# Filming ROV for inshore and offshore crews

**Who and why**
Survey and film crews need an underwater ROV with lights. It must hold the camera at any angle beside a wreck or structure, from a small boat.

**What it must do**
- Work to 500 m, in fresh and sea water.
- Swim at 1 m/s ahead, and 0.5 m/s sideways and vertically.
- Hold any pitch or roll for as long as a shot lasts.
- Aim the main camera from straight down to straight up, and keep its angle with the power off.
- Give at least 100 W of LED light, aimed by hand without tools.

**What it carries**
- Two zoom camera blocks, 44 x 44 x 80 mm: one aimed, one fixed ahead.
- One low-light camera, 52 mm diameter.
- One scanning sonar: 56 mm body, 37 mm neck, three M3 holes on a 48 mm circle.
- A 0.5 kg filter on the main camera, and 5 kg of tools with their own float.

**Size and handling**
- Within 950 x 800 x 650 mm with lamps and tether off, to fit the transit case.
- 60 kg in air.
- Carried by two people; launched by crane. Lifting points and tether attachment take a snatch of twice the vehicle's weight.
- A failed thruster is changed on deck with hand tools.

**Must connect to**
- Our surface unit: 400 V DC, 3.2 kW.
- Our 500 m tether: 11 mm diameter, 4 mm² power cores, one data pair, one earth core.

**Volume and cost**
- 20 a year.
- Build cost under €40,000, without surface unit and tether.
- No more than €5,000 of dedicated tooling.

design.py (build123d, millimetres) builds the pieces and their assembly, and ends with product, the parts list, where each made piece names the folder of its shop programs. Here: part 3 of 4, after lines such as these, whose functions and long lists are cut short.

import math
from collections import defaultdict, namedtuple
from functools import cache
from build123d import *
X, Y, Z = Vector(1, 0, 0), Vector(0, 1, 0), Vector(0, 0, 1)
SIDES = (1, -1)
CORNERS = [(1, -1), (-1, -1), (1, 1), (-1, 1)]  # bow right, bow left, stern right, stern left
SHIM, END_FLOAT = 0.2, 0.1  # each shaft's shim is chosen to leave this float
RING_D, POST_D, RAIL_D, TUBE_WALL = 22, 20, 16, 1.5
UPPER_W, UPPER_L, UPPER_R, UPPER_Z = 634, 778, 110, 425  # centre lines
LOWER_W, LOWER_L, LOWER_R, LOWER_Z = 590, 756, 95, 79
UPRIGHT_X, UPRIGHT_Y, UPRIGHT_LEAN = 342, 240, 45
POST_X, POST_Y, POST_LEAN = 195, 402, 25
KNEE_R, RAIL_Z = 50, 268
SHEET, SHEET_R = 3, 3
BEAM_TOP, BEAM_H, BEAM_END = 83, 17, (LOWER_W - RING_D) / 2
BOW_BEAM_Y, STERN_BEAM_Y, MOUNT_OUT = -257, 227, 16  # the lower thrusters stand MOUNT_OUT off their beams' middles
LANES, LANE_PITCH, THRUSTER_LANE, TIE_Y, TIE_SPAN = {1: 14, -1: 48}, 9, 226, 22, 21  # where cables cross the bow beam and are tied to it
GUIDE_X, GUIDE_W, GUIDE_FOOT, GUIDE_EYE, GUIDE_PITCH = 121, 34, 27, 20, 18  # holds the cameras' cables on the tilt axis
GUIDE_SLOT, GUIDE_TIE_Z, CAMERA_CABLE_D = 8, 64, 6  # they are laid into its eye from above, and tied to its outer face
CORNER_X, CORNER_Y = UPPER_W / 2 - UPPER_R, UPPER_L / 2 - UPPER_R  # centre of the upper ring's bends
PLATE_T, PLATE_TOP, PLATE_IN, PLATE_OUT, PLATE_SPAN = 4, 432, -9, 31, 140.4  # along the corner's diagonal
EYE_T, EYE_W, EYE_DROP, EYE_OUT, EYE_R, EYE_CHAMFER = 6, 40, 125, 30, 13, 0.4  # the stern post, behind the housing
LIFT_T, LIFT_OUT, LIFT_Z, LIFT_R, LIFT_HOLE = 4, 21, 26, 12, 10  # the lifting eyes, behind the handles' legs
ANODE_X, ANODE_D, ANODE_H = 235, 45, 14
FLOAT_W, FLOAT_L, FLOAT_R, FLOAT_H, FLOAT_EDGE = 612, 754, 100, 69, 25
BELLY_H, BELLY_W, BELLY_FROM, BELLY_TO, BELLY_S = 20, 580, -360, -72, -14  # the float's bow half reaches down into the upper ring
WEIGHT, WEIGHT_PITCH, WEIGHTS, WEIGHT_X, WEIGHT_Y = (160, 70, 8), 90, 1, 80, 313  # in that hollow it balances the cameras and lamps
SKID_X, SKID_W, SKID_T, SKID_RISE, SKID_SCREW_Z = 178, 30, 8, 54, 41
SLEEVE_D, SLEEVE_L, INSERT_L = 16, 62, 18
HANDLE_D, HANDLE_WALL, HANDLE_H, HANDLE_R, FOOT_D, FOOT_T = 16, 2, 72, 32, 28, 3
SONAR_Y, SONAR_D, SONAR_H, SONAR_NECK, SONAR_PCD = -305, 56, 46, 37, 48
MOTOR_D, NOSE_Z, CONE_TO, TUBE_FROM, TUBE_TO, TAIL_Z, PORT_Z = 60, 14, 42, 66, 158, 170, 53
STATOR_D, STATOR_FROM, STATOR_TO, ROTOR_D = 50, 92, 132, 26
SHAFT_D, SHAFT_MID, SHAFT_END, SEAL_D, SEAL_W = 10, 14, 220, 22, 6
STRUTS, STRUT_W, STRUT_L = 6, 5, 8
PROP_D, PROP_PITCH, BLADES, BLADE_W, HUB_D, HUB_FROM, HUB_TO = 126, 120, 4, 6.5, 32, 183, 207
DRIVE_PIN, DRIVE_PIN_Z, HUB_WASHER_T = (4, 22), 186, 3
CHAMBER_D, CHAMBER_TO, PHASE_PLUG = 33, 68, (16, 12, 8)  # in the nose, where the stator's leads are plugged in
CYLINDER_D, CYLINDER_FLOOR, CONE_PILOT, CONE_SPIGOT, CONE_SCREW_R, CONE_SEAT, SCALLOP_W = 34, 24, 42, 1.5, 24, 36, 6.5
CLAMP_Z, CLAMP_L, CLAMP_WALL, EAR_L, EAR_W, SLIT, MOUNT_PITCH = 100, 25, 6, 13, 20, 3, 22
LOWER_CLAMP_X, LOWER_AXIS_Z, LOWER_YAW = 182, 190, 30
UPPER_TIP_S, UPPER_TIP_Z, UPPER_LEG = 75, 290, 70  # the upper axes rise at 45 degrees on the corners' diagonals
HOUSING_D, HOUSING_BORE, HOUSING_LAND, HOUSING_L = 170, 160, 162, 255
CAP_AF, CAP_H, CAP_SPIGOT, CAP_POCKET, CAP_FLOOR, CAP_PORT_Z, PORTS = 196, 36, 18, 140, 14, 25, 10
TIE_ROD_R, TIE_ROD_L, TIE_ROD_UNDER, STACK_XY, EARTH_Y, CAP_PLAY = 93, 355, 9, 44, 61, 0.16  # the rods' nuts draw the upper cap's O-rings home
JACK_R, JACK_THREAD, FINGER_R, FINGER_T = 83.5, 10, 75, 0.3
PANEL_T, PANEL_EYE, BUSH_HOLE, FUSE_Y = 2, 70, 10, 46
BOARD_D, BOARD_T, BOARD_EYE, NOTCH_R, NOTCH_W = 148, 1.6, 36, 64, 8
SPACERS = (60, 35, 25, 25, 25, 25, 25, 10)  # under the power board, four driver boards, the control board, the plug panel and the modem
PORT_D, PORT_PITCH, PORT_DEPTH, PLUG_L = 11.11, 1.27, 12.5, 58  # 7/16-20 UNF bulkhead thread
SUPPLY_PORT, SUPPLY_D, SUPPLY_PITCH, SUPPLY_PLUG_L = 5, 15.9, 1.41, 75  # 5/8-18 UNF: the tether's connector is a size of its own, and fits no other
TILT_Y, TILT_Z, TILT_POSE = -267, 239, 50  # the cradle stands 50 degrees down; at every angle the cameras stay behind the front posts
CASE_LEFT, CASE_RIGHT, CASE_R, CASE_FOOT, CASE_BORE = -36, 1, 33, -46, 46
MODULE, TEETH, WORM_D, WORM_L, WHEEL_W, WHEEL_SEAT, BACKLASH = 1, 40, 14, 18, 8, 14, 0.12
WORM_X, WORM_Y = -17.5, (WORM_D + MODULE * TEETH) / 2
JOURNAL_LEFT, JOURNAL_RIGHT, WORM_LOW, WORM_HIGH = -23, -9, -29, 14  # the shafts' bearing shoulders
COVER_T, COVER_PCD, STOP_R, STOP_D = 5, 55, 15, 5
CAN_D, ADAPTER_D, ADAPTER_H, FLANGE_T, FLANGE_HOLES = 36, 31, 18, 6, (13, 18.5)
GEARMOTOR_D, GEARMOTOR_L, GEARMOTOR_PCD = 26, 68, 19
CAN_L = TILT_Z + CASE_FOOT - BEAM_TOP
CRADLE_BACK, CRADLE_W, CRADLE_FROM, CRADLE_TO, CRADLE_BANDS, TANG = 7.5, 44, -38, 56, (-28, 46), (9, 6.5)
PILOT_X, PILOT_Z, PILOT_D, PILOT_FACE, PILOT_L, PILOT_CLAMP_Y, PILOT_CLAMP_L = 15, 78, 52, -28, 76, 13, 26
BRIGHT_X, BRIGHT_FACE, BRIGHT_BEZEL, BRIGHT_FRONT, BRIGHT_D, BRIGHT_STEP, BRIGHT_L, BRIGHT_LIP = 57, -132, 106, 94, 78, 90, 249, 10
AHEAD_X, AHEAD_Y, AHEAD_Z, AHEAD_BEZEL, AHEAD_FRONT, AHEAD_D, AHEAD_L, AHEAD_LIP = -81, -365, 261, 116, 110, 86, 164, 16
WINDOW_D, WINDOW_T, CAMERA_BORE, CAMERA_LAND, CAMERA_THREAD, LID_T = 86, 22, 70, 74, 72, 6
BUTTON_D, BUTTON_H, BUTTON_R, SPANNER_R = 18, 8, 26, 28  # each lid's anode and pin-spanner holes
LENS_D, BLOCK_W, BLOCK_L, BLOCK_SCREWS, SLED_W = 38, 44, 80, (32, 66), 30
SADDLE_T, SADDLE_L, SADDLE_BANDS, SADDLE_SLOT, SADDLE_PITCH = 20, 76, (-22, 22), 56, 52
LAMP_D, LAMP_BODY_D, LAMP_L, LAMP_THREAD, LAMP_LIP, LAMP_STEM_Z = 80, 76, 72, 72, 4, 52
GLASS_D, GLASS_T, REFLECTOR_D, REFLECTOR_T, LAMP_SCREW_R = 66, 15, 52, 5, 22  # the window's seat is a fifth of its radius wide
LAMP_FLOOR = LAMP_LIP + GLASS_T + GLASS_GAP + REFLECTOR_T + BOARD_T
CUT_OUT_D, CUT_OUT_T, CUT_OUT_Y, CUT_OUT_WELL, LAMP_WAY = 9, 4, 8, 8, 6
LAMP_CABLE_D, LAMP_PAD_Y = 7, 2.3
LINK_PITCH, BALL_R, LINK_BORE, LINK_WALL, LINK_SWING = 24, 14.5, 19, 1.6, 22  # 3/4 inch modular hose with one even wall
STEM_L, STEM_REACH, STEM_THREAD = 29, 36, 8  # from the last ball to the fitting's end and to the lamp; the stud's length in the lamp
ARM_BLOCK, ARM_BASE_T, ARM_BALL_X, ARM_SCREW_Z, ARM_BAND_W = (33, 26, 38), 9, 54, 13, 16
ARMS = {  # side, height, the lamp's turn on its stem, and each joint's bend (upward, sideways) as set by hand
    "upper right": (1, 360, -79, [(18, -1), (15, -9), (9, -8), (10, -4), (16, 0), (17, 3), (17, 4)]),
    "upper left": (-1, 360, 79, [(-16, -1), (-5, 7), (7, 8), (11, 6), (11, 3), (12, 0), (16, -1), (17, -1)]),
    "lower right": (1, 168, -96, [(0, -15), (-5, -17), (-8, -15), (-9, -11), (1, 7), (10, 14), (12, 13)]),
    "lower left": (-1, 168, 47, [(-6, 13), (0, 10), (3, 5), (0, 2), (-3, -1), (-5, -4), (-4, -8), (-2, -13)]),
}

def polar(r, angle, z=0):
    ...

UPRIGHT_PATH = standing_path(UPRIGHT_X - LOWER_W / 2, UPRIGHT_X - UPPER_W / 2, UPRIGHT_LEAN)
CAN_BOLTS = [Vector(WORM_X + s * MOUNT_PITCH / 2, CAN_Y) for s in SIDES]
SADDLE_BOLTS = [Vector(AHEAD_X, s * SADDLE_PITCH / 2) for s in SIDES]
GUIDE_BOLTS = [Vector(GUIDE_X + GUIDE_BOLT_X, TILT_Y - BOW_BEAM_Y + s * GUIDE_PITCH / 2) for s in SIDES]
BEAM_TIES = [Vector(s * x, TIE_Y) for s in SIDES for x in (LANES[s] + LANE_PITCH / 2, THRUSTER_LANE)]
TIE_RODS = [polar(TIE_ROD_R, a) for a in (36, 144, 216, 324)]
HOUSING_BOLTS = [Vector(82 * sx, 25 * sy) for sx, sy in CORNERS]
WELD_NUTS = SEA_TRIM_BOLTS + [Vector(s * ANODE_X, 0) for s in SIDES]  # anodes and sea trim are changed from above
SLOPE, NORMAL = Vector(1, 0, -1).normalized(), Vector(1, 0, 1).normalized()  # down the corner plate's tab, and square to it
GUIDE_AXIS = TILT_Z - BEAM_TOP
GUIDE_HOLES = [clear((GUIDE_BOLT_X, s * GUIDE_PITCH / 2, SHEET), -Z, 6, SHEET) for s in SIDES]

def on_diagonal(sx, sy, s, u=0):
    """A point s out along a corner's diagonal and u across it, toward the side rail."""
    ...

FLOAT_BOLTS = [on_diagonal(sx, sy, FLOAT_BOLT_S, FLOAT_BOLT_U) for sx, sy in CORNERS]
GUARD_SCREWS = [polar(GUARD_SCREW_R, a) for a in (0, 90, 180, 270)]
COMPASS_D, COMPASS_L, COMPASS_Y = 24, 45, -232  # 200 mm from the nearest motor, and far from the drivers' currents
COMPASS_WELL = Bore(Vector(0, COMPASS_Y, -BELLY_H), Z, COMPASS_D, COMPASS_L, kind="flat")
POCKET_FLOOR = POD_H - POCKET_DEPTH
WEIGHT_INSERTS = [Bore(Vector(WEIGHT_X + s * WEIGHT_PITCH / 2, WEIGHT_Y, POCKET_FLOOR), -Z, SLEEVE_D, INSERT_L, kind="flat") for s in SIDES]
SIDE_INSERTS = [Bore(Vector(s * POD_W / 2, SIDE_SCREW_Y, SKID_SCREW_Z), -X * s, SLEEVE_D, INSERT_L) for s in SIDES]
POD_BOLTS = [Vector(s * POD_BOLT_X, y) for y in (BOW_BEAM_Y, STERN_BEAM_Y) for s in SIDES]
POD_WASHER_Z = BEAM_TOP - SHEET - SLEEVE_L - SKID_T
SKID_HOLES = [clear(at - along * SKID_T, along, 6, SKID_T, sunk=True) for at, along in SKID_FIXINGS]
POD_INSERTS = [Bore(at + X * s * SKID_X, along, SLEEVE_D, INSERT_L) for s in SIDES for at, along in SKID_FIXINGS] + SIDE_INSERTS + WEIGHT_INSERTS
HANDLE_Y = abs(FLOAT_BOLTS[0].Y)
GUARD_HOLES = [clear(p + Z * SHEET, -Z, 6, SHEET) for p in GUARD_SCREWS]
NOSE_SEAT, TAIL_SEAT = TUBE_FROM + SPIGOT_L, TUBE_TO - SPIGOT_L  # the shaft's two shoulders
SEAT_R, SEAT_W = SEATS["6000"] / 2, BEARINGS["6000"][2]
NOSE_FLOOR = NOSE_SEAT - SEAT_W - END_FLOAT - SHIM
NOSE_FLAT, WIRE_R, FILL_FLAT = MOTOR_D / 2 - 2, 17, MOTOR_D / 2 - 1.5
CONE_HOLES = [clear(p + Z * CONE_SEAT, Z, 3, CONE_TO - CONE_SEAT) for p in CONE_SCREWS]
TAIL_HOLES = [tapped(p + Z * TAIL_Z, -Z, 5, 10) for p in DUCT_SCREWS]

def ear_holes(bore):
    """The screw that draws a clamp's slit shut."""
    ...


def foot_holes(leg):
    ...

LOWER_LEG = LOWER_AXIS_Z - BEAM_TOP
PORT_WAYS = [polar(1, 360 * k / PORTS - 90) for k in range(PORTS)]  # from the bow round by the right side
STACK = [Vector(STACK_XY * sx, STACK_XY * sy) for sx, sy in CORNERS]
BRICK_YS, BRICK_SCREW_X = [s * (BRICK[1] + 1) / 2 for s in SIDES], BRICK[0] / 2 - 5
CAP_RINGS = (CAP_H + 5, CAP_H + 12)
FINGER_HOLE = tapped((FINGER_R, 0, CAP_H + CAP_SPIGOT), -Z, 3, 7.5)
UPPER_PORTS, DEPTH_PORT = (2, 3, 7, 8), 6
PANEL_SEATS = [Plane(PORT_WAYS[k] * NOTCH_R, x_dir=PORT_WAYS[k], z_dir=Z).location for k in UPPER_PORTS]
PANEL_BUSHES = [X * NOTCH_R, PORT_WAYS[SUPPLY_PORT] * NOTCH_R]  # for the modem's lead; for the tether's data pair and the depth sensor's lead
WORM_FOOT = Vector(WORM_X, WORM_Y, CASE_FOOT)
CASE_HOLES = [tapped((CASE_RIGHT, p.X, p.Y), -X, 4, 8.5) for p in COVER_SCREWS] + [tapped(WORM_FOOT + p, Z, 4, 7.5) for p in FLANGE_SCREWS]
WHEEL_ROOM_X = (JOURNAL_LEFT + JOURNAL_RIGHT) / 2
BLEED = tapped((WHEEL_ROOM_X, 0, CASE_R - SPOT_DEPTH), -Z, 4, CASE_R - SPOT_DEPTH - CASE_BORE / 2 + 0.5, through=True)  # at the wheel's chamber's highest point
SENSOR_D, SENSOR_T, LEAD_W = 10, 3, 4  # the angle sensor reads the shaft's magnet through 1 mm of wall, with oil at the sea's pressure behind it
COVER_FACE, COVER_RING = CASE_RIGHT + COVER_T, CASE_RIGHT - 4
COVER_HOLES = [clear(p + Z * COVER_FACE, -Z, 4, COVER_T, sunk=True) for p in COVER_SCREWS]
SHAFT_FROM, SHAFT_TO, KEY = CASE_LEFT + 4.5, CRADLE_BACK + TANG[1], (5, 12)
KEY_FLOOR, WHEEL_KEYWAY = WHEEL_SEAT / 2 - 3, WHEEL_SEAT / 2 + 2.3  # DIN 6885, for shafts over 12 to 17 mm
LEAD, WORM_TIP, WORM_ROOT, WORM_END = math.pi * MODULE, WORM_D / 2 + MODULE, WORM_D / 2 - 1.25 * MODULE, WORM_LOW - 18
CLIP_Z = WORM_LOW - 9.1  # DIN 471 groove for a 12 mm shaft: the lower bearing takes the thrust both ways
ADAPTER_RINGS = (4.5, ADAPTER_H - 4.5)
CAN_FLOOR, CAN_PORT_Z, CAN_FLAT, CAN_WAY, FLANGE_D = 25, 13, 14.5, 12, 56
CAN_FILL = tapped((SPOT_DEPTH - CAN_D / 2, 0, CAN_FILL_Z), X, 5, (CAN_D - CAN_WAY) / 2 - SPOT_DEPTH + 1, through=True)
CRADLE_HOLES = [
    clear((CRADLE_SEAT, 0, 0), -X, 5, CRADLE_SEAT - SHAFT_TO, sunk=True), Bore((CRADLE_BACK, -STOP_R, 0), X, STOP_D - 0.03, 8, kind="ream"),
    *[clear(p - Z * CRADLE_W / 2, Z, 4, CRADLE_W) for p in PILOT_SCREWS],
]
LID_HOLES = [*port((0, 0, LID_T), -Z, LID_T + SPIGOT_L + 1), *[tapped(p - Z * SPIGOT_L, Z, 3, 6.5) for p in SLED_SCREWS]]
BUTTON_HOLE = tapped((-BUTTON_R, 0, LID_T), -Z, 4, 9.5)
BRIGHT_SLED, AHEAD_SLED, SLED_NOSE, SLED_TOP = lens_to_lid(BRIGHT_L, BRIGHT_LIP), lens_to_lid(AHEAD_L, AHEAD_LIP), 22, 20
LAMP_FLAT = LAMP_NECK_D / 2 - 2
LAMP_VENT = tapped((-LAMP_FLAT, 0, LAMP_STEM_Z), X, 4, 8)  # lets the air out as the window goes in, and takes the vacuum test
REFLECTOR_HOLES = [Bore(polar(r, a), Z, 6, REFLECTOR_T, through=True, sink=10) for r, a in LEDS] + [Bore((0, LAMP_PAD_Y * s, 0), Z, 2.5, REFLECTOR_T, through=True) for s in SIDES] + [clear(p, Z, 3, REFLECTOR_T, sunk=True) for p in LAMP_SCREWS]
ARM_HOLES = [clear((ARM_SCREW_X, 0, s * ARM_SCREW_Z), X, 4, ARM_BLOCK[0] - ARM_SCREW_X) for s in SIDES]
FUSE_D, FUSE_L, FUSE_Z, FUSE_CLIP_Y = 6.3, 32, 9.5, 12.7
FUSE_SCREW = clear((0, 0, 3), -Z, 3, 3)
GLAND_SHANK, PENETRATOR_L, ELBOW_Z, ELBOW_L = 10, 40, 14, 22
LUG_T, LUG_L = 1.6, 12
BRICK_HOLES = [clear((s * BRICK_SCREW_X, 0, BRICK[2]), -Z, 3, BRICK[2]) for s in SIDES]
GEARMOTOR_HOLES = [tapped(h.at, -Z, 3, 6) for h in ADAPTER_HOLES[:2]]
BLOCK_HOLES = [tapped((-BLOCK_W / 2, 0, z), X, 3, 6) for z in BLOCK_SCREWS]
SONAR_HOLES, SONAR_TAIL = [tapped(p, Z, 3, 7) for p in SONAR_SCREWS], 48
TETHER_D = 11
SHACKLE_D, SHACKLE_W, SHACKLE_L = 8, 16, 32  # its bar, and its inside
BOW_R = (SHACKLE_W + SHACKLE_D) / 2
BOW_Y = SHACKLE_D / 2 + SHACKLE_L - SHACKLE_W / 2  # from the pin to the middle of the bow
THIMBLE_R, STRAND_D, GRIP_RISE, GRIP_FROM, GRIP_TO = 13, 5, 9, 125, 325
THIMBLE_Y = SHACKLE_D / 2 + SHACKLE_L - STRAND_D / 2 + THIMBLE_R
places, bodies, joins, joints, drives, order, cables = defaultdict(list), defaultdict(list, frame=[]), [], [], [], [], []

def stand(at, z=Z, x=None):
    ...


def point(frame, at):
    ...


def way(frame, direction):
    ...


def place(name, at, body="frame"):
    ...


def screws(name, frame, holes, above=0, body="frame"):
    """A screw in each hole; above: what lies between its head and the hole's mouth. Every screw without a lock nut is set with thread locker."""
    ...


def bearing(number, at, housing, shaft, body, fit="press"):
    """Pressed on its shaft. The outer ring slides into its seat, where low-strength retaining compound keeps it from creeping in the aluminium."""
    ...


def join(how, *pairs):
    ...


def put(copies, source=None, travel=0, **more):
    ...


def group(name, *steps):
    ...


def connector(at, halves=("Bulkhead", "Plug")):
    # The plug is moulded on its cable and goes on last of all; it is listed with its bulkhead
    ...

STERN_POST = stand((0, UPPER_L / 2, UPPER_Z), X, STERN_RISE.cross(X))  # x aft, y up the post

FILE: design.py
def fit_cage():
    turn = lambda s: Rot(0, 0, 90 - 90 * s)
    lower = [place("Lower ring", Pos(0, 0, LOWER_Z) * turn(s)) for s in SIDES]
    upper = [place("Upper ring", Pos(0, 0, UPPER_Z) * turn(s)) for s in SIDES]
    beams = [place("Cross beam", Pos(0, y, BEAM_TOP) * turn(s)) for y, s in zip((BOW_BEAM_Y, STERN_BEAM_Y), SIDES)]
    centre = place("Centre beam", Pos(0, 0, BEAM_TOP))
    posts = [place("Front post", Pos(s * POST_X, -POST_Y) * Rot(0, 0, -90)) for s in SIDES]
    plates = [place("Corner plate", corner_frame(sx, sy)) for sx, sy in CORNERS]
    eye = place("Tether eye", STERN_POST * Pos(0, 0, -EYE_T / 2))
    sides = []
    for s in SIDES:
        bow, stern = (place("Upright", Pos(s * UPRIGHT_X, y) * turn(s)) for y in (-UPRIGHT_Y, UPRIGHT_Y))
        rail = place("Side rail", Pos(s * UPRIGHT_X, 0, RAIL_Z) * Rot(0, 0, 90))
        join("weld", (rail, bow), (rail, stern), (bow, lower[0]), (bow, upper[0]), (stern, lower[1]), (stern, upper[1]))  # TIG throughout
        sides.append(group(f"side frame {len(sides) + 1}", put(bow), put(rail, Y, 30), put(stern, Y, 30)))
    join("weld", lower, upper, *zip(beams, lower), *[(centre, half) for half in lower], *[(p, half) for p in posts for half in (lower[0], upper[0])], *[(p, upper[k // 2]) for k, p in enumerate(plates)], (eye, lower[1]), (eye, upper[1]))
    nuts = [place("Weld nut", stand(p + Z * (BEAM_TOP - SHEET), -Z)) for p in WELD_NUTS]
    join("weld", *[(copy, centre) for copy in nuts])
    top = group("upper ring", put(upper[0]), put(upper[1], Y, 30), put(plates, Z, 60))
    order.extend([put(lower[0]), put(lower[1], Y, 30), put(beams + [centre], Z, 40), put(nuts, -Z, 20), *[put(side, Z, 40) for side in sides], put(posts + [eye], Z, 40), put(top, Z, 40)])
    for s in SIDES:
        seat = Pos(s * ANODE_X, 0, BEAM_TOP)
        order.extend([put(place("Anode", seat), Z, 30), put(place("Cap screw M6x25", seat * Pos(0, 0, ANODE_H)), Z, 40)])


def corner_frame(sx, sy):
    return stand((sx * CORNER_X, sy * CORNER_Y, PLATE_TOP), Z, (sx, sy, 0))


HOUSING_TOP = BEAM_TOP + 2 * CAP_H + HOUSING_L
LOW_CAP, HIGH_CAP = Pos(0, 0, BEAM_TOP), Pos(0, 0, HOUSING_TOP) * Rot(0, 180, 0)
CARDS = [("Power board", BOARD_T), *[("Driver board", BOARD_T)] * 4, ("Control board", BOARD_T), ("Plug panel", PANEL_T), ("Modem", BOARD_T)]
LEVELS = [BEAM_TOP + CAP_FLOOR + sum(SPACERS[: k + 1]) + sum(thick for _, thick in CARDS[:k]) for k in range(len(SPACERS))]
PANEL_TOP = LEVELS[-2] + PANEL_T
FUSE_SEATS = [LOW_CAP * Pos(0, s * FUSE_Y, CAP_FLOOR) * Rot(0, 0, 90) for s in SIDES]  # a fuse blows only if its converter fails, and is changed with it
EARTH_STUD = LOW_CAP * Pos(0, EARTH_Y, CAP_FLOOR) * Rot(0, 0, -90)
SENSOR_SEAT = Rot(0, 0, 110) * Pos(NOTCH_R, 0, PANEL_TOP)


def port_frame(k, high):
    return stand(PORT_WAYS[k] * CAP_AF / 2 + Z * (HOUSING_TOP - CAP_PORT_Z if high else BEAM_TOP + CAP_PORT_Z), PORT_WAYS[k], Z)


def fit_housing():
    caps = []
    for high, frame in enumerate((LOW_CAP, HIGH_CAP)):
        steps = [put(place("End cap", frame)), put([place("Housing O-ring", frame * Pos(0, 0, z)) for z in CAP_RINGS], way(frame, Z), 30)]
        steps += [put(place("Earth finger", frame * Pos(FINGER_HOLE.at)), way(frame, Z), 20), put(screws("Button screw M3x6", frame, [FINGER_HOLE], FINGER_T), way(frame, Z), 20)]
        for k in range(PORTS):
            at = port_frame(k, high)
            if k == SUPPLY_PORT:
                fitting = place("Vacuum plug", at) if high else connector(at, ("Supply bulkhead", "Supply plug"))
            else:
                fitting = place("Depth sensor", at) if high and k == DEPTH_PORT else connector(at)
            steps.append(put(fitting, PORT_WAYS[k], 30))
        caps.append(steps)
    steps, top = caps[0], group("upper cap", *caps[1])
    steps += [put(place("Earth lug", EARTH_STUD), Z, 50), put(place("Cap screw M4x8", EARTH_STUD * Pos(0, 0, LUG_T)), Z, 50)]
    for at in FUSE_SEATS:
        block, fuse = place("Fuse block", at), place("Fuse", at * stand((0, -FUSE_L / 2, FUSE_Z), Y))
        join("clamp", (block, fuse))
        steps += [put(block, Z, 50), put(screws("Cap screw M3x8", at, [FUSE_SCREW]), Z, 50), put(fuse, Z, 50), put(place("Fuse cover", at), Z, 50)]
    for y in BRICK_YS:
        seat = LOW_CAP * Pos(0, y, CAP_FLOOR)
        steps += [put(place("Converter", seat), Z, 50), put(screws("Cap screw M3x16", seat, BRICK_HOLES, 0.5), Z, 50)]
        steps.insert(-1, put([place("Washer M3", seat * Pos(h.at)) for h in BRICK_HOLES], Z, 50))
    seats = [Pos(0, 0, PANEL_TOP) * at for at in PANEL_SEATS]
    for k, ((card, _), length, z) in enumerate(zip(CARDS, SPACERS, LEVELS)):
        steps += [put([place(f"Spacer {length}", Pos(p + Z * (z - length))) for p in STACK], Z, 50), put(copy := place(card, Pos(0, 0, z) * Rot(0, 0, 180 * (k in (2, 4)))), Z, 30)]
        if card == "Plug panel":
            bushes, sockets, plug = [place("Snap bush", stand(p + Z * PANEL_TOP, -Z)) for p in PANEL_BUSHES], [place("Panel socket", at) for at in seats], place("Sensor plug", SENSOR_SEAT)
            join("press", *[(bush, copy) for bush in bushes])
            join("snap", *[(socket, copy) for socket in sockets])
            join("glue", (plug, copy))
            steps += [put(bushes, Z, 10), put(sockets, Z, 20), put(plug, Z, 10)]
    steps.append(put([place("Cap screw M4x8", Pos(p + Z * (LEVELS[-1] + BOARD_T))) for p in STACK], Z, 30))
    steps += [put(place("Housing tube", LOW_CAP * Pos(0, 0, CAP_H)), Z, HOUSING_L), put([place("Panel plug", at) for at in seats], Z, 50), put(top, Z, 40)]
    steps += [put([place("Tie rod", Pos(p + Z * (BEAM_TOP - TIE_ROD_UNDER + TIE_ROD_L))) for p in TIE_RODS], Z, TIE_ROD_L)]
    steps += [put([place("Lock nut M6", stand(p + Z * z, up)) for p in TIE_RODS], up, 20) for z, up in ((BEAM_TOP, -Z), (HOUSING_TOP, Z))]
    order.extend([put(group("housing", *steps), Z, 380), put([place("Cap screw M6x12", stand(p + Z * (BEAM_TOP - SHEET), -Z)) for p in HOUSING_BOLTS], -Z, 30)])


def thruster_frames():
    """For each thruster: its frame (z from nose to duct, x along its connector), the way to its mount's foot, and its hand."""
    out = []
    for sx, sy in CORNERS:  # the lower noses all point forward
        axis, outward, roll = Vector(-sx * sy * math.sin(math.radians(LOWER_YAW)), math.cos(math.radians(LOWER_YAW))), polar(1, LOWER_YAW), 20 if sy < 0 else 50
        clamp = Vector(sx * LOWER_CLAMP_X, (BOW_BEAM_Y if sy < 0 else STERN_BEAM_Y) + sy * MOUNT_OUT, LOWER_AXIS_Z)
        lead = Vector(sx * outward.X, sy * outward.Y) * math.sin(math.radians(roll)) - Z * math.cos(math.radians(roll))
        out.append((stand(clamp - axis * CLAMP_Z, axis, lead), -Z, sx * sy))
    for sx, sy in CORNERS:
        corner = corner_frame(sx, sy)
        out.append((stand(on_diagonal(sx, sy, UPPER_TIP_S) + Z * UPPER_TIP_Z, way(corner, -SLOPE), (sx, -sy, 0)), way(corner, NORMAL), -sx * sy))
    return out


THRUSTERS = thruster_frames()
THRUSTER_NAMES = [f"{level} {end} {side} propeller" for level in ("lower", "upper") for end in ("bow", "stern") for side in ("right", "left")]


def fit_thruster(k):
    (frame, to_foot, hand), name, upper = THRUSTERS[k], THRUSTER_NAMES[k], k >= 4
    aft, side, at = way(frame, Z), way(frame, X), lambda z: frame * Pos(0, 0, z)
    tube, nose, tail, stator, duct = (place(piece, frame) for piece in ("Motor tube", "Nose", "Tail cap", "Stator", "Duct"))
    shaft, rotor, prop = (place(piece, frame, name) for piece in ("Propeller shaft", "Rotor", "Right propeller" if hand > 0 else "Left propeller"))
    seal, pin = place("Propeller seal", at(TAIL_Z - 4 - SEAL_W)), place("Drive pin", frame * stand((-DRIVE_PIN[1] / 2, 0, DRIVE_PIN_Z), X), name)
    seat = stand(point(frame, Z * CLAMP_Z), aft, to_foot)
    mount = place("Upper mount" if upper else "Lower mount", seat)
    plug = place("Phase plug", at(CHAMBER_TO - PHASE_PLUG[2]))
    join("glue", (stator, tube), (rotor, shaft), (plug, nose))
    join("press", (seal, tail), (pin, shaft))
    join("clamp", (mount, tube))
    front = group(
        f"nose {k + 1}", put(nose), put(place("Motor O-ring", at(TUBE_FROM + 3.35)), aft, 20), put(place("Motor shim", at(NOSE_FLOOR)), aft, 20),
        put(connector(frame * stand((NOSE_FLAT, 0, PORT_Z), X)), side, 20), put(place("Fill valve", frame * stand((0, FILL_FLAT, PORT_Z), Y)), way(frame, Y), 15),
    )
    cone = group(
        f"compensator {k + 1}", put(place("Nose cone", frame)), put(place("Vent nipple", frame), -aft, 15), put(place("Oil spring", at(CYLINDER_FLOOR)), aft, 25),
        put(place("Oil piston", frame), aft, 25), put(place("Diaphragm", frame), aft, 15),
    )
    rear = group(f"tail {k + 1}", put(tail), put(place("Motor O-ring", at(TUBE_TO - 3.35)), -aft, 20), put(seal, -aft, 30))
    spindle = group(f"rotor {k + 1}", put(shaft), put(rotor, -aft, 60), put(bearing("6000", at(NOSE_SEAT - SEAT_W), nose, shaft, name), -aft, 15), put(bearing("6000", at(TAIL_SEAT), tail, shaft, name), aft, 85))
    unit = group(
        f"thruster {k + 1}", put(tube), put(front, -aft, 20), put(stator, aft, 75), put(plug, -aft, 35), put(place("Piston stop", frame), -aft, 15),
        put(cone, -aft, 15), put(screws("Cap screw M3x12", frame, CONE_HOLES), -aft, 25),
        put(spindle, aft, 90), put(rear, aft, 80), put(pin, side, 25), put(mount, aft, 135), put(screws("Cap screw M5x20", seat, ear_holes(MOTOR_D)[:1]), way(seat, Y), 25),
        put(duct, aft, 60), put(screws("Button screw M5x16", frame, TAIL_HOLES, STRUT_L), aft, 60), put(prop, aft, 50),
        put(place("Hub washer", at(HUB_TO), name), aft, 25), put(place("Lock nut M6", at(HUB_TO + HUB_WASHER_T), name), aft, 25),
    )
    bolts = screws("Cap screw M6x12", seat, foot_holes(UPPER_LEG if upper else LOWER_LEG), PLATE_T if upper else SHEET)
    order.extend([put(unit, path=[list(v) for v in thruster_way(k, to_foot)]), put(bolts, to_foot, 25)])
    joints.append({"name": name, "type": "hinge", "on": "frame", "moves": name, "at": list(point(frame, Z * HUB_FROM)), "axis": list(aft)})
    drives.append({"joint": name, "by": [stator, rotor], "rated": 1.3, "peak": 2.6, "speed": 12000})  # 2000 rpm and 1.3 N m give 100 N; the peak is for reversing


def thruster_way(k, to_foot):
    """Each thruster is lowered through the middle of the open cage, then moved out to its seat."""
    frame = THRUSTERS[k][0]
    middle = point(frame, Z * 115)
    first = -to_foot * (110 if k >= 4 else 40)
    return [first, Vector(-(middle + first).X, -(middle + first).Y), Z * 480]


TILT_AXIS = Pos(0, TILT_Y, TILT_Z)
TILTED = TILT_AXIS * Rot(TILT_POSE, 0, 0)  # y runs back along the cameras
BRIGHT, PILOT = TILTED * stand((BRIGHT_X, BRIGHT_FACE, 0), Y, Z), TILTED * stand((PILOT_X, PILOT_FACE, PILOT_Z), Y, Z)
AHEAD = stand((AHEAD_X, AHEAD_Y, AHEAD_Z), Y, Z)
CAN = TILT_AXIS * Pos(WORM_FOOT - Z * CAN_L) * Rot(0, 0, 180)

def fit_camera(name, frame, length, lip, sled_piece, sled_length, body):
    back, up, at = way(frame, Z), way(frame, X), lambda z: frame * Pos(0, 0, z)
    lens, lid = at(lip + WINDOW_T + 2), at(length)
    block, collar = place("Zoom block", lens, body), place("Lens ring", lens, body)
    bracket, bush = place(sled_piece, lens, body), place("Snap bush", lens * Pos(0, 0, sled_length - SHEET), body)
    join("press", (collar, block), (bush, bracket))
    works = group(
        f"{name} works", put(place("Camera lid", lid, body)), put(place("Lid O-ring", at(length - 3.35), body), -back, 20), put(place("Elbow", lid * Pos(0, 0, LID_T) * Rot(0, 0, 90 * (body == "cradle")), body), back, 20),
        put(place("Button anode", lid * Pos(BUTTON_HOLE.at), body), back, 30), put(screws("Button screw M4x16", lid, [BUTTON_HOLE], BUTTON_H, body), back, 30),
        put(bracket, -back, 20), put(bush, -back, 10), put(screws("Button screw M3x8", lid, LID_HOLES[2:], SHEET, body), -back, 15),
        put(block, up, 40), put(screws("Button screw M3x8", lens, BLOCK_HOLES, SHEET, body), -up, 15), put(collar, -back, 15),
    )
    pane = group(f"{name} window", put(place("Camera window", at(lip), body)), put(place("Window O-ring", at(lip + WINDOW_T / 2), body), back, 20))
    housing = place(f"{name} body", frame, body)
    cone = [put(place("Port ring", frame, body), -back, 20)] if name == "Forward" else []
    return housing, group(f"{name} camera", put(housing), put(pane, -back, 30), *cone, put(place(f"{name} bezel", frame, body), -back, 40), put(works, back, length))


def fit_tilt():
    along = lambda x, turned_too=False: (TILTED if turned_too else TILT_AXIS) * stand((x, 0, 0), X, Y)
    upright = lambda z: TILT_AXIS * Pos(WORM_X, WORM_Y, z)
    spin = Rot(0, 0, -90 - TEETH * TILT_POSE)
    case, cover, can = place("Tilt case", TILT_AXIS), place("Tilt cover", along(0)), place("Motor can", CAN)
    shaft, wheel, cradle = place("Tilt shaft", along(0, True), "cradle"), place("Worm wheel", along(WORM_X, True), "cradle"), place("Cradle", TILTED, "cradle")
    key, magnet = place("Key", along(0, True) * stand((KEY_FLOOR, 0, WHEEL_ROOM_X), X, Z), "cradle"), place("Magnet", along(SHAFT_FROM, True), "cradle")
    worm, seat = place("Worm", upright(0) * spin, "worm"), upright(CASE_FOOT - ADAPTER_H / 2)
    motor, tang, sensor = place("Gearmotor", seat), place("Gearmotor shaft", seat * spin, "worm"), place("Angle sensor", along(CASE_LEFT))
    seals, stop = [place("Tilt seal", along(COVER_FACE - 3 * k)) for k in (2, 3)], place("Stop pin", TILTED * stand((CRADLE_BACK - 4.5, -STOP_R, 0), X), "cradle")
    clamp_at = TILTED * stand((PILOT_X, PILOT_CLAMP_Y, PILOT_Z), Y, -Z)
    clamp, pilot, glass = place("Pilot clamp", clamp_at, "cradle"), place("Pilot camera", PILOT, "cradle"), place("Pilot window", PILOT, "cradle")
    join("press", (stop, cradle), *[(seal, cover) for seal in seals])
    join("glue", (wheel, shaft), (magnet, shaft), (sensor, case))  # the key drives the wheel; retaining compound keeps it in the worm's plane
    join("clamp", (clamp, pilot))
    axle = group(
        "tilt axle", put(shaft), put(magnet, -X, 10), put(key, way(TILTED, Y), 10), put(wheel, X, 40),
        put(bearing("6801", along(JOURNAL_LEFT - 5), case, shaft, "cradle"), -X, 15), put(bearing("6801", along(JOURNAL_RIGHT), cover, shaft, "cradle"), X, 30),
    )
    lid = group("tilt cover", put(cover), put(place("Cover O-ring", along(COVER_RING)), -X, 15), put(seals[0], -X, 15), put(seals[1], -X, 15), put(place("Tilt shim", along(JOURNAL_RIGHT + 5 + END_FLOAT)), -X, 15))
    spindle = group(
        "worm", put(worm), put(bearing("6001", upright(WORM_LOW - 8), case, worm, "worm"), -Z, 25),
        put(place("Circlip", upright(CLIP_Z + 0.05), "worm"), -Z, 15),
    )
    drive = group("tilt motor", put(place("Motor adapter", seat)), put([place("Adapter O-ring", seat * Pos(0, 0, z)) for z in ADAPTER_RINGS], Z, 25), put([motor, tang], -Z, 20), put(screws("Cap screw M3x8", seat, GEARMOTOR_HOLES, 4), Z, 25))
    steady = bearing("625", upright(WORM_HIGH), case, worm, "worm", "glue")  # it waits in the case, and the worm is screwed in past the wheel
    plug = place("Motor plug", CAN * Pos(9.5, 0, CAN_FLOOR))
    join("glue", (plug, can))
    pedestal = group(
        "motor can", put(can), put(connector(CAN * stand((0, CAN_FLAT, CAN_PORT_Z), Y)), -Y, 20), put(place("Compensator", CAN * stand((0, -CAN_FLAT, CAN_PORT_Z), -Y)), Y, 20), put(plug, Z, CAN_L),
        put(screws("Fill valve", CAN, [CAN_FILL]), X, 15),
    )  # its leads are long enough to be plugged to the motor's outside the can, which then slides on without turning
    head = group("cradle", put(cradle), put(stop, -X, 15), put(clamp, way(TILTED, Z), 15), put(screws("Cap screw M4x50", TILTED, CRADLE_HOLES[2:], 0, "cradle"), way(TILTED, -Z), 55))
    housing, camera = fit_camera("Bright", BRIGHT, BRIGHT_L, BRIGHT_LIP, "Long sled", BRIGHT_SLED, "cradle")
    bands = [place("Cradle band", TILTED * stand((BRIGHT_X, y, 0), Y, -X), "cradle") for y in CRADLE_BANDS]
    join("clamp", *[(b, other) for b in bands for other in (housing, cradle)])
    unit = group(
        "tilt unit", put(case), put(sensor, -X, 10), put(steady, -Z, 70), put(axle, X, 40), put(lid, X, 25), put(screws("Countersunk screw M4x12", along(0), COVER_HOLES), X, 15),
        put(spindle, -Z, 70, lead=LEAD, at=list(upright(0).position)), put(drive, -Z, 20), put(pedestal, -Z, 90), put(screws("Cap screw M4x12", TILT_AXIS, CASE_HOLES[3:], FLANGE_T), -Z, 20), put(screws("Vent screw", TILT_AXIS, [BLEED]), Z, 15),
        put(head, X, 15), put(screws("Countersunk screw M5x16", TILTED, CRADLE_HOLES[:1], 0, "cradle"), X, 20),
        put([pilot, glass], way(TILTED, -Y), 80), put(screws("Cap screw M5x20", clamp_at, ear_holes(PILOT_D)[:1], 0, "cradle"), way(clamp_at, Y), 25), put(camera, X, 60), put(bands, in_place="opened"),
    )
    foot = Pos(GUIDE_X, TILT_Y, BEAM_TOP)
    guide, bush = place("Cable guide", foot), place("Guide bush", foot * stand(Z * GUIDE_AXIS, X, -Z))
    join("press", (bush, guide))
    order.extend([put(guide, path=[[0, 0, 12], [-90, 0, 0], [0, -190, 0]]), put(screws("Cap screw M6x16", foot, GUIDE_HOLES), Z, 25)])
    order.append(put([place("Lock nut M6", stand(p + Vector(0, BOW_BEAM_Y, BEAM_TOP - SHEET), -Z)) for p in GUIDE_BOLTS], -Z, 25))
    order.extend([put(unit, path=[[0, 0, 20], [0, -290, 0]]), put([place("Cap screw M6x12", stand(p + Vector(0, BOW_BEAM_Y, BEAM_TOP - SHEET), -Z)) for p in CAN_BOLTS], -Z, 25), put(bush, -X, 8)])
    saddle = place("Camera saddle", Pos(AHEAD_X, BOW_BEAM_Y, AHEAD_Z))
    housing, camera = fit_camera("Forward", AHEAD, AHEAD_L, AHEAD_LIP, "Short sled", AHEAD_SLED, "frame")
    bands = [place("Saddle band", stand((AHEAD_X, BOW_BEAM_Y + y, AHEAD_Z), Y, -Z)) for y in SADDLE_BANDS]
    join("clamp", *[(b, other) for b in bands for other in (housing, saddle)])
    order.extend([put(saddle, path=[[0, 0, 20], [0, -220, 0]]), put([place("Cap screw M6x16", stand(p + Vector(0, BOW_BEAM_Y, BEAM_TOP - SHEET), -Z)) for p in SADDLE_BOLTS], -Z, 25)])
    order.extend([put(camera, path=[[0, 0, 5], [0, -280, 0]]), put(bands, in_place="threaded")])
    joints.append({"name": "tilt", "type": "hinge", "on": "frame", "moves": "cradle", "at": [0, TILT_Y, TILT_Z], "axis": [-1, 0, 0], "range": [TILT_POSE - 90, TILT_POSE + 90]})
    joints.append({"name": "worm", "type": "hinge", "on": "frame", "moves": "worm", "at": list(upright(0).position), "axis": [0, 0, 1]})
    drives.append({"joint": "tilt", "by": [motor, tang], "rated": 4, "peak": 8, "speed": 30})  # 0.06 N m x 5.3 x 0.9 x 40 x 0.4 = 4.6 N m


def fit_floats():
    pod_at, float_at = Pos(0, 0, SKID_T), Pos(0, 0, PLATE_TOP)
    pod, top = place("Pod", pod_at), place("Float", float_at)
    sleeves = [place("Sleeve", pod_at * Pos(p + Z * POD_WASHER_Z)) for p in POD_BOLTS]
    inserts = [place("Insert", pod_at * stand(h.at, h.along)) for h in POD_INSERTS]
    join("glue", *[(copy, pod) for copy in sleeves + inserts])
    steps = [put(pod), put(sleeves, Z, 60), *[put(copy, -h.along, 25) for copy, h in zip(inserts, POD_INSERTS)]]
    for s in SIDES:
        at = pod_at * Pos(s * SKID_X, 0)
        steps += [put(place("Skid", at), -Z, 60), *[put(copy, -h.along, 25) for copy, h in zip(screws("Countersunk screw M6x20", at, SKID_HOLES), SKID_HOLES)]]
    steps += [put(copy, -h.along, 20) for copy, h in zip(screws("Side screw", pod_at, SIDE_INSERTS), SIDE_INSERTS)]
    steps += [put(place("Trim weight", pod_at * Pos(WEIGHT_X, WEIGHT_Y, POCKET_FLOOR + WEIGHT[2] * k)), Z, 40) for k in range(WEIGHTS)]
    steps.append(put(screws("Cap screw M6x25", pod_at, WEIGHT_INSERTS, WEIGHTS * WEIGHT[2]), Z, 40))
    under = [pod_at * stand(p + Z * POD_WASHER_Z, -Z) for p in POD_BOLTS]
    order.extend([put(group("pod", *steps), -Z, 40), put([place("Large washer M8", at) for at in under], -Z, 30), put([place("Cap screw M8x80", at * Pos(0, 0, 2)) for at in under], -Z, 90)])
    order.append(put([place("Lock nut M8", Pos(p + Z * BEAM_TOP)) for p in POD_BOLTS], Z, 20))
    plate_at, guard_at = (float_at * Pos(0, SONAR_Y, FLOAT_H + z) for z in (0, SHEET))
    foot, outer, inner = place("Guard foot", guard_at), place("Outer hoop", guard_at * Rot(0, 0, 45)), place("Inner hoop", guard_at * Rot(0, 0, -45))
    join("weld", (outer, foot), (inner, foot))
    sonar = group("sonar", put(place("Sonar plate", plate_at)), put(place("Sonar", guard_at), Z, 60), put(screws("Cap screw M3x8", guard_at, SONAR_HOLES, SHEET), -Z, 50))
    guard = group("sonar guard", put(foot), put(inner, Z, 70), put(outer, Z, 70))
    sleeves = [place("Sleeve", float_at * Pos(p)) for p in FLOAT_BOLTS]
    inserts = [place("Insert", plate_at * stand(p, -Z)) for p in GUARD_SCREWS]
    compass = place("Compass", float_at * Pos(COMPASS_WELL.at))
    join("glue", *[(copy, top) for copy in sleeves + inserts + [compass]])
    unit = group("float", put(top), put(sleeves, -Z, 80), put(inserts, Z, 25), put(compass, -Z, 50), put(sonar, Z, 60), put(guard, Z, 60), put(screws("Button screw M6x20", guard_at, GUARD_HOLES), Z, 25))
    order.append(put(unit, Z, 100))
    for s in SIDES:
        at = float_at * Pos(s * FLOAT_BOLTS[0].X, 0, SLEEVE_L)
        handle, feet = place("Handle", at * Pos(0, 0, FOOT_T)), [place("Handle foot", at * Pos(0, k * HANDLE_Y)) for k in SIDES]
        eyes = [place("Lifting eye", at * stand((k * LIFT_T / 2, k * HANDLE_Y, FOOT_T), -X * k, -Y * k)) for k in SIDES]
        join("weld", *[(copy, handle) for copy in feet + eyes])
        order.append(put(group(f"handle {s}", put(handle), put(feet, -Z, 20), put(eyes, X, 20)), Z, 30))
    for p, (sx, sy) in zip(FLOAT_BOLTS, CORNERS):
        order.append(put(place("Cap screw M8x80", stand(p + Z * (PLATE_TOP - PLATE_T), -Z)), path=[[0, 0, -98], [0, -20 * sy, 0], [120 * sx, 0, 0]]))


GRIP = stand(point(STERN_POST, (EYE_OUT, -EYE_DROP, 0)), Z, X)


def fit_tether():
    shackle, grip, pin = place("Shackle", GRIP, "grip"), place("Tether grip", GRIP, "grip"), place("Shackle pin", GRIP * stand(X * (BOW_R + SHACKLE_D / 2), X), "grip")
    join("linked", (grip, shackle))
    joints.append({"name": "shackle", "type": "hinge", "on": "frame", "moves": "grip", "at": list(GRIP.position), "axis": [1, 0, 0], "slack": True})
    off_the_bow = {"at": list(point(GRIP, Y * BOW_Y)), "axis": [0, 0, 1], "angle": 90}
    linked = group("tether grip", put(shackle), put(grip, turn=off_the_bow, path=[[THIMBLE_Y - BOW_Y - BOW_R, 0, 0], [0, -50, 0]]))
    order.extend([put(linked, Y, 40), put(pin, X, 40)])


def arm_frames(name):
    """The root's frame, a frame at each ball for the link on it, and the lamp's frame."""
    s, z, roll, bends = ARMS[name]
    root = stand((s * UPRIGHT_X, -UPRIGHT_Y, z), Z, X * s)
    at, links = root * stand((ARM_BALL_X - LINK_PITCH, 0, 0), X, Z), []
    for up, sideways in bends:
        links.append(at := at * Pos(0, 0, LINK_PITCH) * Rot(0, up, 0) * Rot(sideways, 0, 0))
    return root, links, at * Rot(0, 0, roll) * stand((-LAMP_STEM_Z, 0, STEM_REACH + LAMP_FLAT), X, -Z)


def fit_arm(name):
    root, links, lamp = arm_frames(name)
    out, back, at = way(root, X), way(lamp, Z), lambda z: lamp * Pos(0, 0, z)
    names = [f"{name} link {k + 1}" for k in range(len(links) - 1)] + [f"{name} lamp"]
    base_at, body = root * stand((ARM_BLOCK[0], 0, 0), X, Z), names[-1]
    block, strap = place("Arm block", root), place("Arm band", root * Rot(90 - 90 * ARMS[name][0], 0, 0))
    chain = [place("Arm base", base_at)] + [place("Arm end" if n == body else "Arm link", link, n) for n, link in zip(names, links)]
    join("clamp", (strap, block), (strap, f"Upright-{2 - ARMS[name][0]}"))
    pane = group(f"{name} window", put(place("Lamp window", at(LAMP_LIP), body)), put(place("Lamp O-ring", at(LAMP_LIP + GLASS_T / 2), body), back, 15))
    plate = at(LAMP_FLOOR - BOARD_T - REFLECTOR_T)
    shell, cut_out = place("Lamp body", lamp, body), place("Cut-out", lamp * Pos(0, CUT_OUT_Y, LAMP_FLOOR + CUT_OUT_WELL - CUT_OUT_T), body)
    stud, lock = place("Arm stud", links[-1], body), place("Nut M6", links[-1] * stand(Z * STEM_REACH, -Z), body)
    join("glue", (cut_out, shell))
    head = group(
        body, put(shell), put(place("Penetrator", at(LAMP_L), body), back, 20), put(cut_out, -back, 35), put(place("Lamp board", lamp * stand((0, 0, LAMP_FLOOR), -Z, X), body), -back, 30),
        put(place("Reflector", plate, body), -back, 30), put(screws("Countersunk screw M3x12", plate, REFLECTOR_HOLES[-2:], 0, body), -back, 30), put(pane, -back, 20), put(place("Lamp bezel", lamp, body), -back, 30),
        put(screws("Vent screw", lamp, [LAMP_VENT], 0, body), way(lamp, -X), 15),
    )
    snapped = [put(copy, way(link, Z), 20) for copy, link in zip(chain[2:-2], links[1:])]
    arm = group(
        f"{name} arm", put(chain[:2]), *snapped, put([*chain[-2:], stud], way(links[-2], Z), 20), put(lock, way(links[-1], Z), 20), put(head, way(links[-1], Z), 20),
        put(block, -out, 10), put(screws("Cap screw M4x20", root, ARM_HOLES), -out, 40),
    )
    order.extend([put(arm, out, 40), put(strap, in_place="opened")])
    for k, (link, before) in enumerate(zip(links, [base_at] + links)):
        joints.append({
            "name": f"{name} ball {k + 1}", "type": "ball", "on": names[k - 1] if k else "frame", "moves": names[k], "at": list(link.position), "axis": list(way(link, Z)),
            "range": {**swing(way(before, Z), way(link, Z)), "turn": [-45, 45]}, "holds_by": chain[k : k + 2],  # a bare link turns all round; this is what its cable allows
        })


def swing(straight, axis):
    """How far a link, as it is set, can still tilt and lean before it is LINK_SWING off straight."""
    tilt = axis.cross(min((X, Y, Z), key=lambda e: abs(e.dot(axis)))).normalized()
    ranges = {}
    for name, about in (("tilt", tilt), ("lean", axis.cross(tilt))):
        along, across = straight.dot(axis), straight.dot(about.cross(axis))
        middle, half = math.atan2(across, along), math.acos(math.cos(math.radians(LINK_SWING)) / math.hypot(along, across))
        ranges[name] = [round(math.degrees(middle + s * half)) for s in (-1, 1)]
    return ranges


RAIL_TIES, TOP_TIES, UPRIGHT_TIES = (-123, -90, 129, 163), (36, 176), {1: (200, 235, 250, 290, 320), -1: (205, 250, 300)}
CORNER_TIES = (-65, -25)  # bearings on the lower ring's right bow bend
KNEE_TIES = {1: (14, 34, 45), -1: (8, 19)}  # degrees down the front uprights' lower knees
KNEE_CENTRE = Vector(UPRIGHT_X - KNEE_R, -UPRIGHT_Y, UPRIGHT_PATH[1][2] + KNEE_R * math.tan(math.radians(UPRIGHT_LEAN / 2)))
SIDE_TIES, STERN_TIE_Y, CAMERA_TIE_Y = (-130, 40, 130), 120, 62  # they keep the cables out of the ducts
ROD_TIES, TETHER_TIES = (180, 295), (205, 245)  # heights on the bow right tie rod; depths down the stern post
TETHER_LANE = -(EYE_W + TETHER_D) / 2  # before the stern post


def fit_ties():
    ties = [(place("Rail tie", stand((x, -LOWER_L / 2, LOWER_Z), X, (0, 1, 1))), "Lower ring-1") for x in RAIL_TIES]
    ties += [(place("Rail tie", stand((x, -UPPER_L / 2, UPPER_Z), -X, (0, 1, -2))), "Upper ring-1") for x in TOP_TIES]
    ties += [(place("Rail tie", stand((s * UPPER_W / 2, y, UPPER_Z), -Y * s, (-3 * s, 0, -4))), f"Upper ring-{1 + (y > 0)}") for s in SIDES for y in SIDE_TIES]
    ties += [(place("Rail tie", stand((s * LOWER_W / 2, STERN_TIE_Y, LOWER_Z), Y * s, (-s, 0, 1))), "Lower ring-2") for s in SIDES]
    bend = Vector(LOWER_W / 2 - LOWER_R, LOWER_R - LOWER_L / 2, LOWER_Z)
    ties += [(place("Rail tie", stand(bend + polar(LOWER_R, a), polar(1, a + 90), Z - polar(1, a))), "Lower ring-1") for a in CORNER_TIES]
    ties += [(place("Beam tie", Pos(p + Vector(0, BOW_BEAM_Y, BEAM_TOP))), "Cross beam-1") for p in BEAM_TIES]
    ties.append((place("Guide tie", stand((GUIDE_X + SHEET, TILT_Y, BEAM_TOP + GUIDE_TIE_Z), X, Y)), "Cable guide-1"))
    ties += [(place("Rod tie", stand(TIE_RODS[-1] + Z * z, Z, TIE_RODS[-1])), f"Tie rod-{len(TIE_RODS)}") for z in ROD_TIES]
    ties += [(place("Tether tie", STERN_POST * stand((TETHER_LANE, -down, 0), Y, X)), "Tether eye-1") for down in TETHER_TIES]
    ties.append((place("Camera tie", TILTED * stand((BRIGHT_X, CAMERA_TIE_Y, 0), Y, X), "cradle"), "Bright body-1"))
    ties += [(place("Upright tie", stand((s * UPRIGHT_X, -UPRIGHT_Y, z), Z, -X * s)), f"Upright-{2 - s}") for s, zs in UPRIGHT_TIES.items() for z in zs]
    for s, angles in KNEE_TIES.items():
        for out in ((s * X).rotate(Axis.Y, s * a) for a in angles):
            ties.append((place("Upright tie", stand(on_side(s, KNEE_CENTRE)[0] + out * KNEE_R, out.cross(Y * s), -out)), f"Upright-{2 - s}"))
    for name in ARMS:
        links = arm_frames(name)[1]
        ties += [(place("Arm tie", links[k], body), bodies[body][0]) for k in range(2, len(links) - 3, 2) for body in [f"{name} link {k + 1}"]]
    join("tie", *ties)
    order.append(put([copy for copy, _ in ties], in_place="tied"))


# ---------------------------------------------------------------- Cables


def cable(d, route, body="frame", finish="black rubber", widest=90):
    """A cable along corners, each a point of body or (another body, point); they are rounded as widely as their legs allow."""
    owners, corners = zip(*[(c[0], Vector(c[1])) if isinstance(c, tuple) and isinstance(c[0], str) else (body, Vector(c)) for c in route])
    legs = [b - a for a, b in zip(corners, corners[1:])]
    ways = [leg.normalized() for leg in legs]
    turns = [0, *(math.tan(math.radians(a.get_angle(b)) / 2) for a, b in zip(ways, ways[1:])), 0]
    room = [leg.length / max(a + b, 1e-6) for leg, a, b in zip(legs, turns, turns[1:])]
    marks = [(owners[0], corners[0], ways[0])]
    for k in range(1, len(legs)):
        reach = turns[k] * min(widest, room[k - 1], room[k])
        marks += [(owners[k], corners[k] - ways[k - 1] * reach, ways[k - 1]), (owners[k], corners[k] + ways[k] * reach, ways[k])]
    through = [(owners[-1], corners[-1], ways[-1])]
    for mark in marks[::-1]:
        if (mark[1] - through[0][1]).length < 1 and mark is marks[0]:
            through[0] = mark
        elif (mark[1] - through[0][1]).length >= 1:
            through.insert(0, mark)
    cables.append({"d": d, "finish": finish, "through": [[owner, [round(v, 2) for v in at], [round(v, 3) for v in heading]] for owner, at, heading in through]})


def leaving(frame, start, straight):
    """The first two corners of a cable that leaves along a frame's z."""
    return [point(frame, Z * start), point(frame, Z * (start + straight))]


def from_port(k, high, straight=35):
    return leaving(port_frame(k % PORTS, high), PLUG_L, straight)


def on_side(s, *points):
    return [Vector(s * x, y, z) for x, y, z in points]


POLES = [(1, "#b02018 plastic"), (-1, "#20242a plastic")]
THRUSTER_RUNS = [  # on the right side: port, cap, the straight at the thruster's plug, and the corners between
    (3, 0, 33, [(THRUSTER_LANE, -120, 87.5), (THRUSTER_LANE, -275, 87.5), (240, -322, 90)]),
    (4, 0, 39, [(215, 70, 100), (283, 70, 91), (283, 150, 91)]),
    (2, 1, 28, [(301, -85, 404), (301, -165, 404)]),
    (3, 1, 28, [(301, 85, 404), (301, 165, 404)]),
]


def lay_thruster_cables():
    for k, (frame, _, _) in enumerate(THRUSTERS):
        s, (port_number, high, straight, corners) = SIDES[k % 2], THRUSTER_RUNS[k // 2]
        plug = frame * stand((NOSE_FLAT, 0, PORT_Z), X)
        cable(8, [*from_port(s * port_number, high, 50), *on_side(s, *corners), *leaving(plug, PLUG_L, straight)[::-1]])
        for phase, colour in enumerate(("#b02018", "#e0c020", "#2050a0")):
            y, top = 1.9 * (phase - 1), CHAMBER_TO - PHASE_PLUG[2]
            for route in (((NOSE_FLAT - GLAND_SHANK, PORT_Z), (4, PORT_Z), (4, top)), ((-PHASE_PLUG[0] / 2, top + 2), (0.7 - WIRE_R, top + 2), (0.7 - WIRE_R, STATOR_FROM - 6))):
                cable(1.8, [point(frame, (x, y, z)) for x, z in route], finish=f"{colour} plastic", widest=6)


def along_cage(s, layer):
    """A lamp's cable from its port, under the cameras, along the bow rail and up the upright."""
    off, x = RING_D / 2 + (layer + 0.5) * (LAMP_CABLE_D + 0.4), UPRIGHT_X - POST_D / 2 - 0.6 - (layer + 0.5) * (LAMP_CABLE_D + 0.4)
    y, z, lane = off / math.sqrt(2) - LOWER_L / 2, LOWER_Z + off / math.sqrt(2), LANES[s] + LANE_PITCH * layer
    start = [*from_port(s, 0, 29), *on_side(s, (lane, -185, 88))] if not layer else [*from_port(2 * s, 0, 30), *on_side(s, (160, -160, 92), (lane, -192, 88))]
    knee = Vector(x, -UPRIGHT_Y, KNEE_CENTRE.Z - (x - KNEE_CENTRE.X) * math.tan(math.radians(UPRIGHT_LEAN / 2)))
    foot = knee - Vector(1, 0, 1) * (32 - 2 * layer)
    return start + on_side(s, (lane, -230, 88), (lane, -320, 88), (lane, y, z), (252 - 4 * layer, y, z), (284 - 6 * layer, -305, 90 + 5 * layer), foot, knee, (x, -UPRIGHT_Y, 345), (x - 6, -UPRIGHT_Y - 8, 392 - 7 * layer))


def along_arm(name):
    """The same cable on the arm's upper side, and its slack loop to the lamp."""
    _, links, lamp = arm_frames(name)
    tied = [(f"{name} link {k + 1}", point(link, X * 20.5)) for k, link in enumerate(links[:-2])][1:]
    tip, behind = leaving(lamp, LAMP_L + PENETRATOR_L, 24)
    back, reach = way(lamp, Z), tied[-1][1] - behind
    apex = behind + (reach - back * reach.dot(back)).normalized() * 40
    return tied + [(f"{name} lamp", at) for at in (apex, behind, tip, point(lamp, Z * (LAMP_L - GLAND_SHANK)))]


OVER_THE_TOP = {1: [(350, -278, 398), (390, -245, 388)], -1: [(350, -278, 415), (395, -245, 392)]}
SPARE_LOOPS = {  # the splice sleeve's ends, and the corners from it to the lower arm
    1: ((296, -285, 215), (293, -285, 150), [(291.4, -285, 115), (338, -268, 115), (338, -262, 205), (395, -243, 192)]),
    -1: ((295, -285, 340), (305, -280, 280), [(312, -276, 235), (312, -276, 110), (380, -268, 95), (382, -265, 198)]),
}


def lay_lamp_cables():
    for s, side in zip(SIDES, ("right", "left")):
        top, bottom = on_side(s, *SPARE_LOOPS[s][:2])
        cable(LAMP_CABLE_D, along_cage(s, 0) + on_side(s, *OVER_THE_TOP[s]) + along_arm(f"upper {side}"))
        cable(LAMP_CABLE_D, along_cage(s, 1) + [top + (top - bottom) * (385 - top.Z) / (top - bottom).Z, top])
        cable(16, [top, bottom], finish="#55585c plastic")
        cable(LAMP_CABLE_D, [bottom, *on_side(s, *SPARE_LOOPS[s][2]), *along_arm(f"lower {side}")])
    for name in ARMS:
        lead = lambda colour, *route: cable(1.6, [point(arm_frames(name)[2], (0, y, z)) for y, z in route], f"{name} lamp", colour)
        cut_out = LAMP_FLOOR + CUT_OUT_WELL - CUT_OUT_T
        lead(POLES[1][1], (-1.2, LAMP_L - GLAND_SHANK), (-LAMP_PAD_Y, LAMP_FLOOR))
        lead(POLES[0][1], (1.2, LAMP_L - GLAND_SHANK), (1.2, cut_out + 1), (CUT_OUT_Y - CUT_OUT_D / 2, cut_out + 1))
        lead(POLES[0][1], (CUT_OUT_Y - 2, cut_out), (LAMP_PAD_Y, LAMP_FLOOR))


def lay_camera_cables():
    """The tilting cameras' cables are tied to the bright camera and leave through the guide's eye on the axis, so that they only twist.
    From there they are tied down the guide and up a tie rod, outside all that the cradle sweeps."""
    tilted = lambda *points: [("cradle", point(TILTED, p)) for p in points]
    side, back, out, lane = BRIGHT_X + BRIGHT_D / 2 + 4, BRIGHT_FACE + BRIGHT_L + LID_T + ELBOW_Z, GUIDE_X + SHEET + 22, GUIDE_X + SHEET + CAMERA_CABLE_D / 2 + 0.2

    def standing(k):
        """From the eye to the rod's upper tie; k = 1 is the cable that lies lowest in the eye, aft on the guide and outermost on the rod."""
        radial, low = TIE_RODS[-1].normalized(), BEAM_TOP + GUIDE_TIE_Z - 26 + 3.3 * k
        y, rod = TILT_Y + 3.3 * k, radial * (TIE_ROD_R + 3 + CAMERA_CABLE_D + 0.3 + 3.1 * k)
        return [(out - k, TILT_Y, TILT_Z - 4 * k), (out - 7, y + 2.5 * k, TILT_Z - 40), (lane, y, BEAM_TOP + GUIDE_TIE_Z + 14), (lane, y, low), radial * (lane / radial.X) + Z * low, rod + Z * low, rod + Z * (ROD_TIES[-1] + 22)]

    whip = from_port(1, 1, 26)
    cable(CAMERA_CABLE_D, [*tilted((BRIGHT_X + ELBOW_L, back, 0), (side, back, 0), (side, 80, -3.3), (side, 0, -3.3)), *standing(1), whip[1] - Z * 44, *whip[::-1]], widest=24)
    tail, whip = PILOT_FACE + PILOT_L + 12, from_port(0, 1, 26)
    moving = tilted((PILOT_X, tail, PILOT_Z), (PILOT_X, tail + 45, PILOT_Z), (side - 10, tail + 55, 48), (side, tail + 40, 3.3), (side, 0, 3.3))
    cable(CAMERA_CABLE_D, [*moving, *standing(-1), (45, -105, 355), whip[1] + X * 45, *whip[::-1]], widest=24)
    elbow = point(AHEAD, (ELBOW_L, 0, AHEAD_L + LID_T + ELBOW_Z))
    cable(6, [elbow, elbow + Z * 35, *from_port(9, 1, 40)[::-1]])
    for frame, length, lip, body in ((BRIGHT, BRIGHT_L, BRIGHT_LIP, "cradle"), (AHEAD, AHEAD_L, AHEAD_LIP, "frame")):
        cable(4, [point(frame, Z * z) for z in (lip + WINDOW_T + 2 + BLOCK_L, length + LID_T - GLAND_SHANK)], body)
    plug = CAN * stand((0, CAN_FLAT, CAN_PORT_Z), Y)
    whip = from_port(0, 0, 25)
    cable(6, [*leaving(plug, PLUG_L, 24), (-58, TILT_Y - 69, 102), (-52, -200, 112), *whip[::-1]])
    for s, colour in POLES:
        cable(1.6, [point(CAN, p) for p in ((s - 1, CAN_FLAT - GLAND_SHANK, CAN_PORT_Z), (s - 1, -1, CAN_PORT_Z), (s - 1, -1, CAN_FLOOR + 3), (7, s - 1, CAN_FLOOR + 3))], finish=colour, widest=5)
        cable(1.6, [point(CAN, (9.5, 3 + s, z)) for z in (CAN_FLOOR + 5, CAN_L - ADAPTER_H / 2 - GEARMOTOR_L)], finish=colour)
    lead = Vector(CASE_LEFT + SENSOR_T / 2 - 0.2, TILT_Y, TILT_Z)
    cable(3, [lead + Y * SENSOR_D / 2, lead + Y * 62, (-14, -185, 140), whip[1] + Z * 6, whip[0] + Z * 4.6], widest=20)  # moulded into the tilt cable's plug
    tail, rail = Vector(0, SONAR_Y, PLATE_TOP + FLOAT_H + SHEET - SONAR_TAIL), (-UPPER_L / 2 + 7, UPPER_Z - 14)
    cable(6, [tail, (0, SONAR_Y, 398), (0, *rail), (165, rail[0] + 3, rail[1]), (305, rail[0] + 3, rail[1] - 2), (305, 125, rail[1] - 2), (160, 150, 385), *from_port(4, 1, 25)[::-1]])
    cable(4, [(0, COMPASS_Y, PLATE_TOP - BELLY_H), (0, COMPASS_Y, 398), (0, SONAR_Y + 25, 398), (0, SONAR_Y - 22, 400)], widest=15)  # moulded into the sonar's cable


def lay_tether():
    """Tied to the stern post, with a loop from there to the grip that leaves 150 mm of slack wherever the grip swings: no pull reaches the plug."""
    on_post = lambda out, down, aside=0: point(STERN_POST, (out, -down, aside))
    plug, axis = point(port_frame(SUPPLY_PORT, 0), Z * SUPPLY_PLUG_L), GRIP.position + Z * GRIP_RISE
    tied = [on_post(TETHER_LANE, down) for down in (UPPER_Z - plug.Z, TETHER_TIES[1] + 5, TETHER_TIES[0] - 30)]
    slack = [on_post(TETHER_LANE - 35, 35, 14), axis + Vector(14, 55, 85)]
    gripped = [("grip", axis + Y * along) for along in (GRIP_FROM - 50, GRIP_TO + 110)]
    floor = [(x, y, TETHER_D / 2 + 0.2) for x, y in ((283, 680), (283, -440), (470, -510), (700, -570))]
    cable(TETHER_D, [plug, *tied, *slack, *gripped, (200, 960, 150), *floor], finish="#d8dc3a plastic", widest=110)


EARTH = "green and yellow plastic"
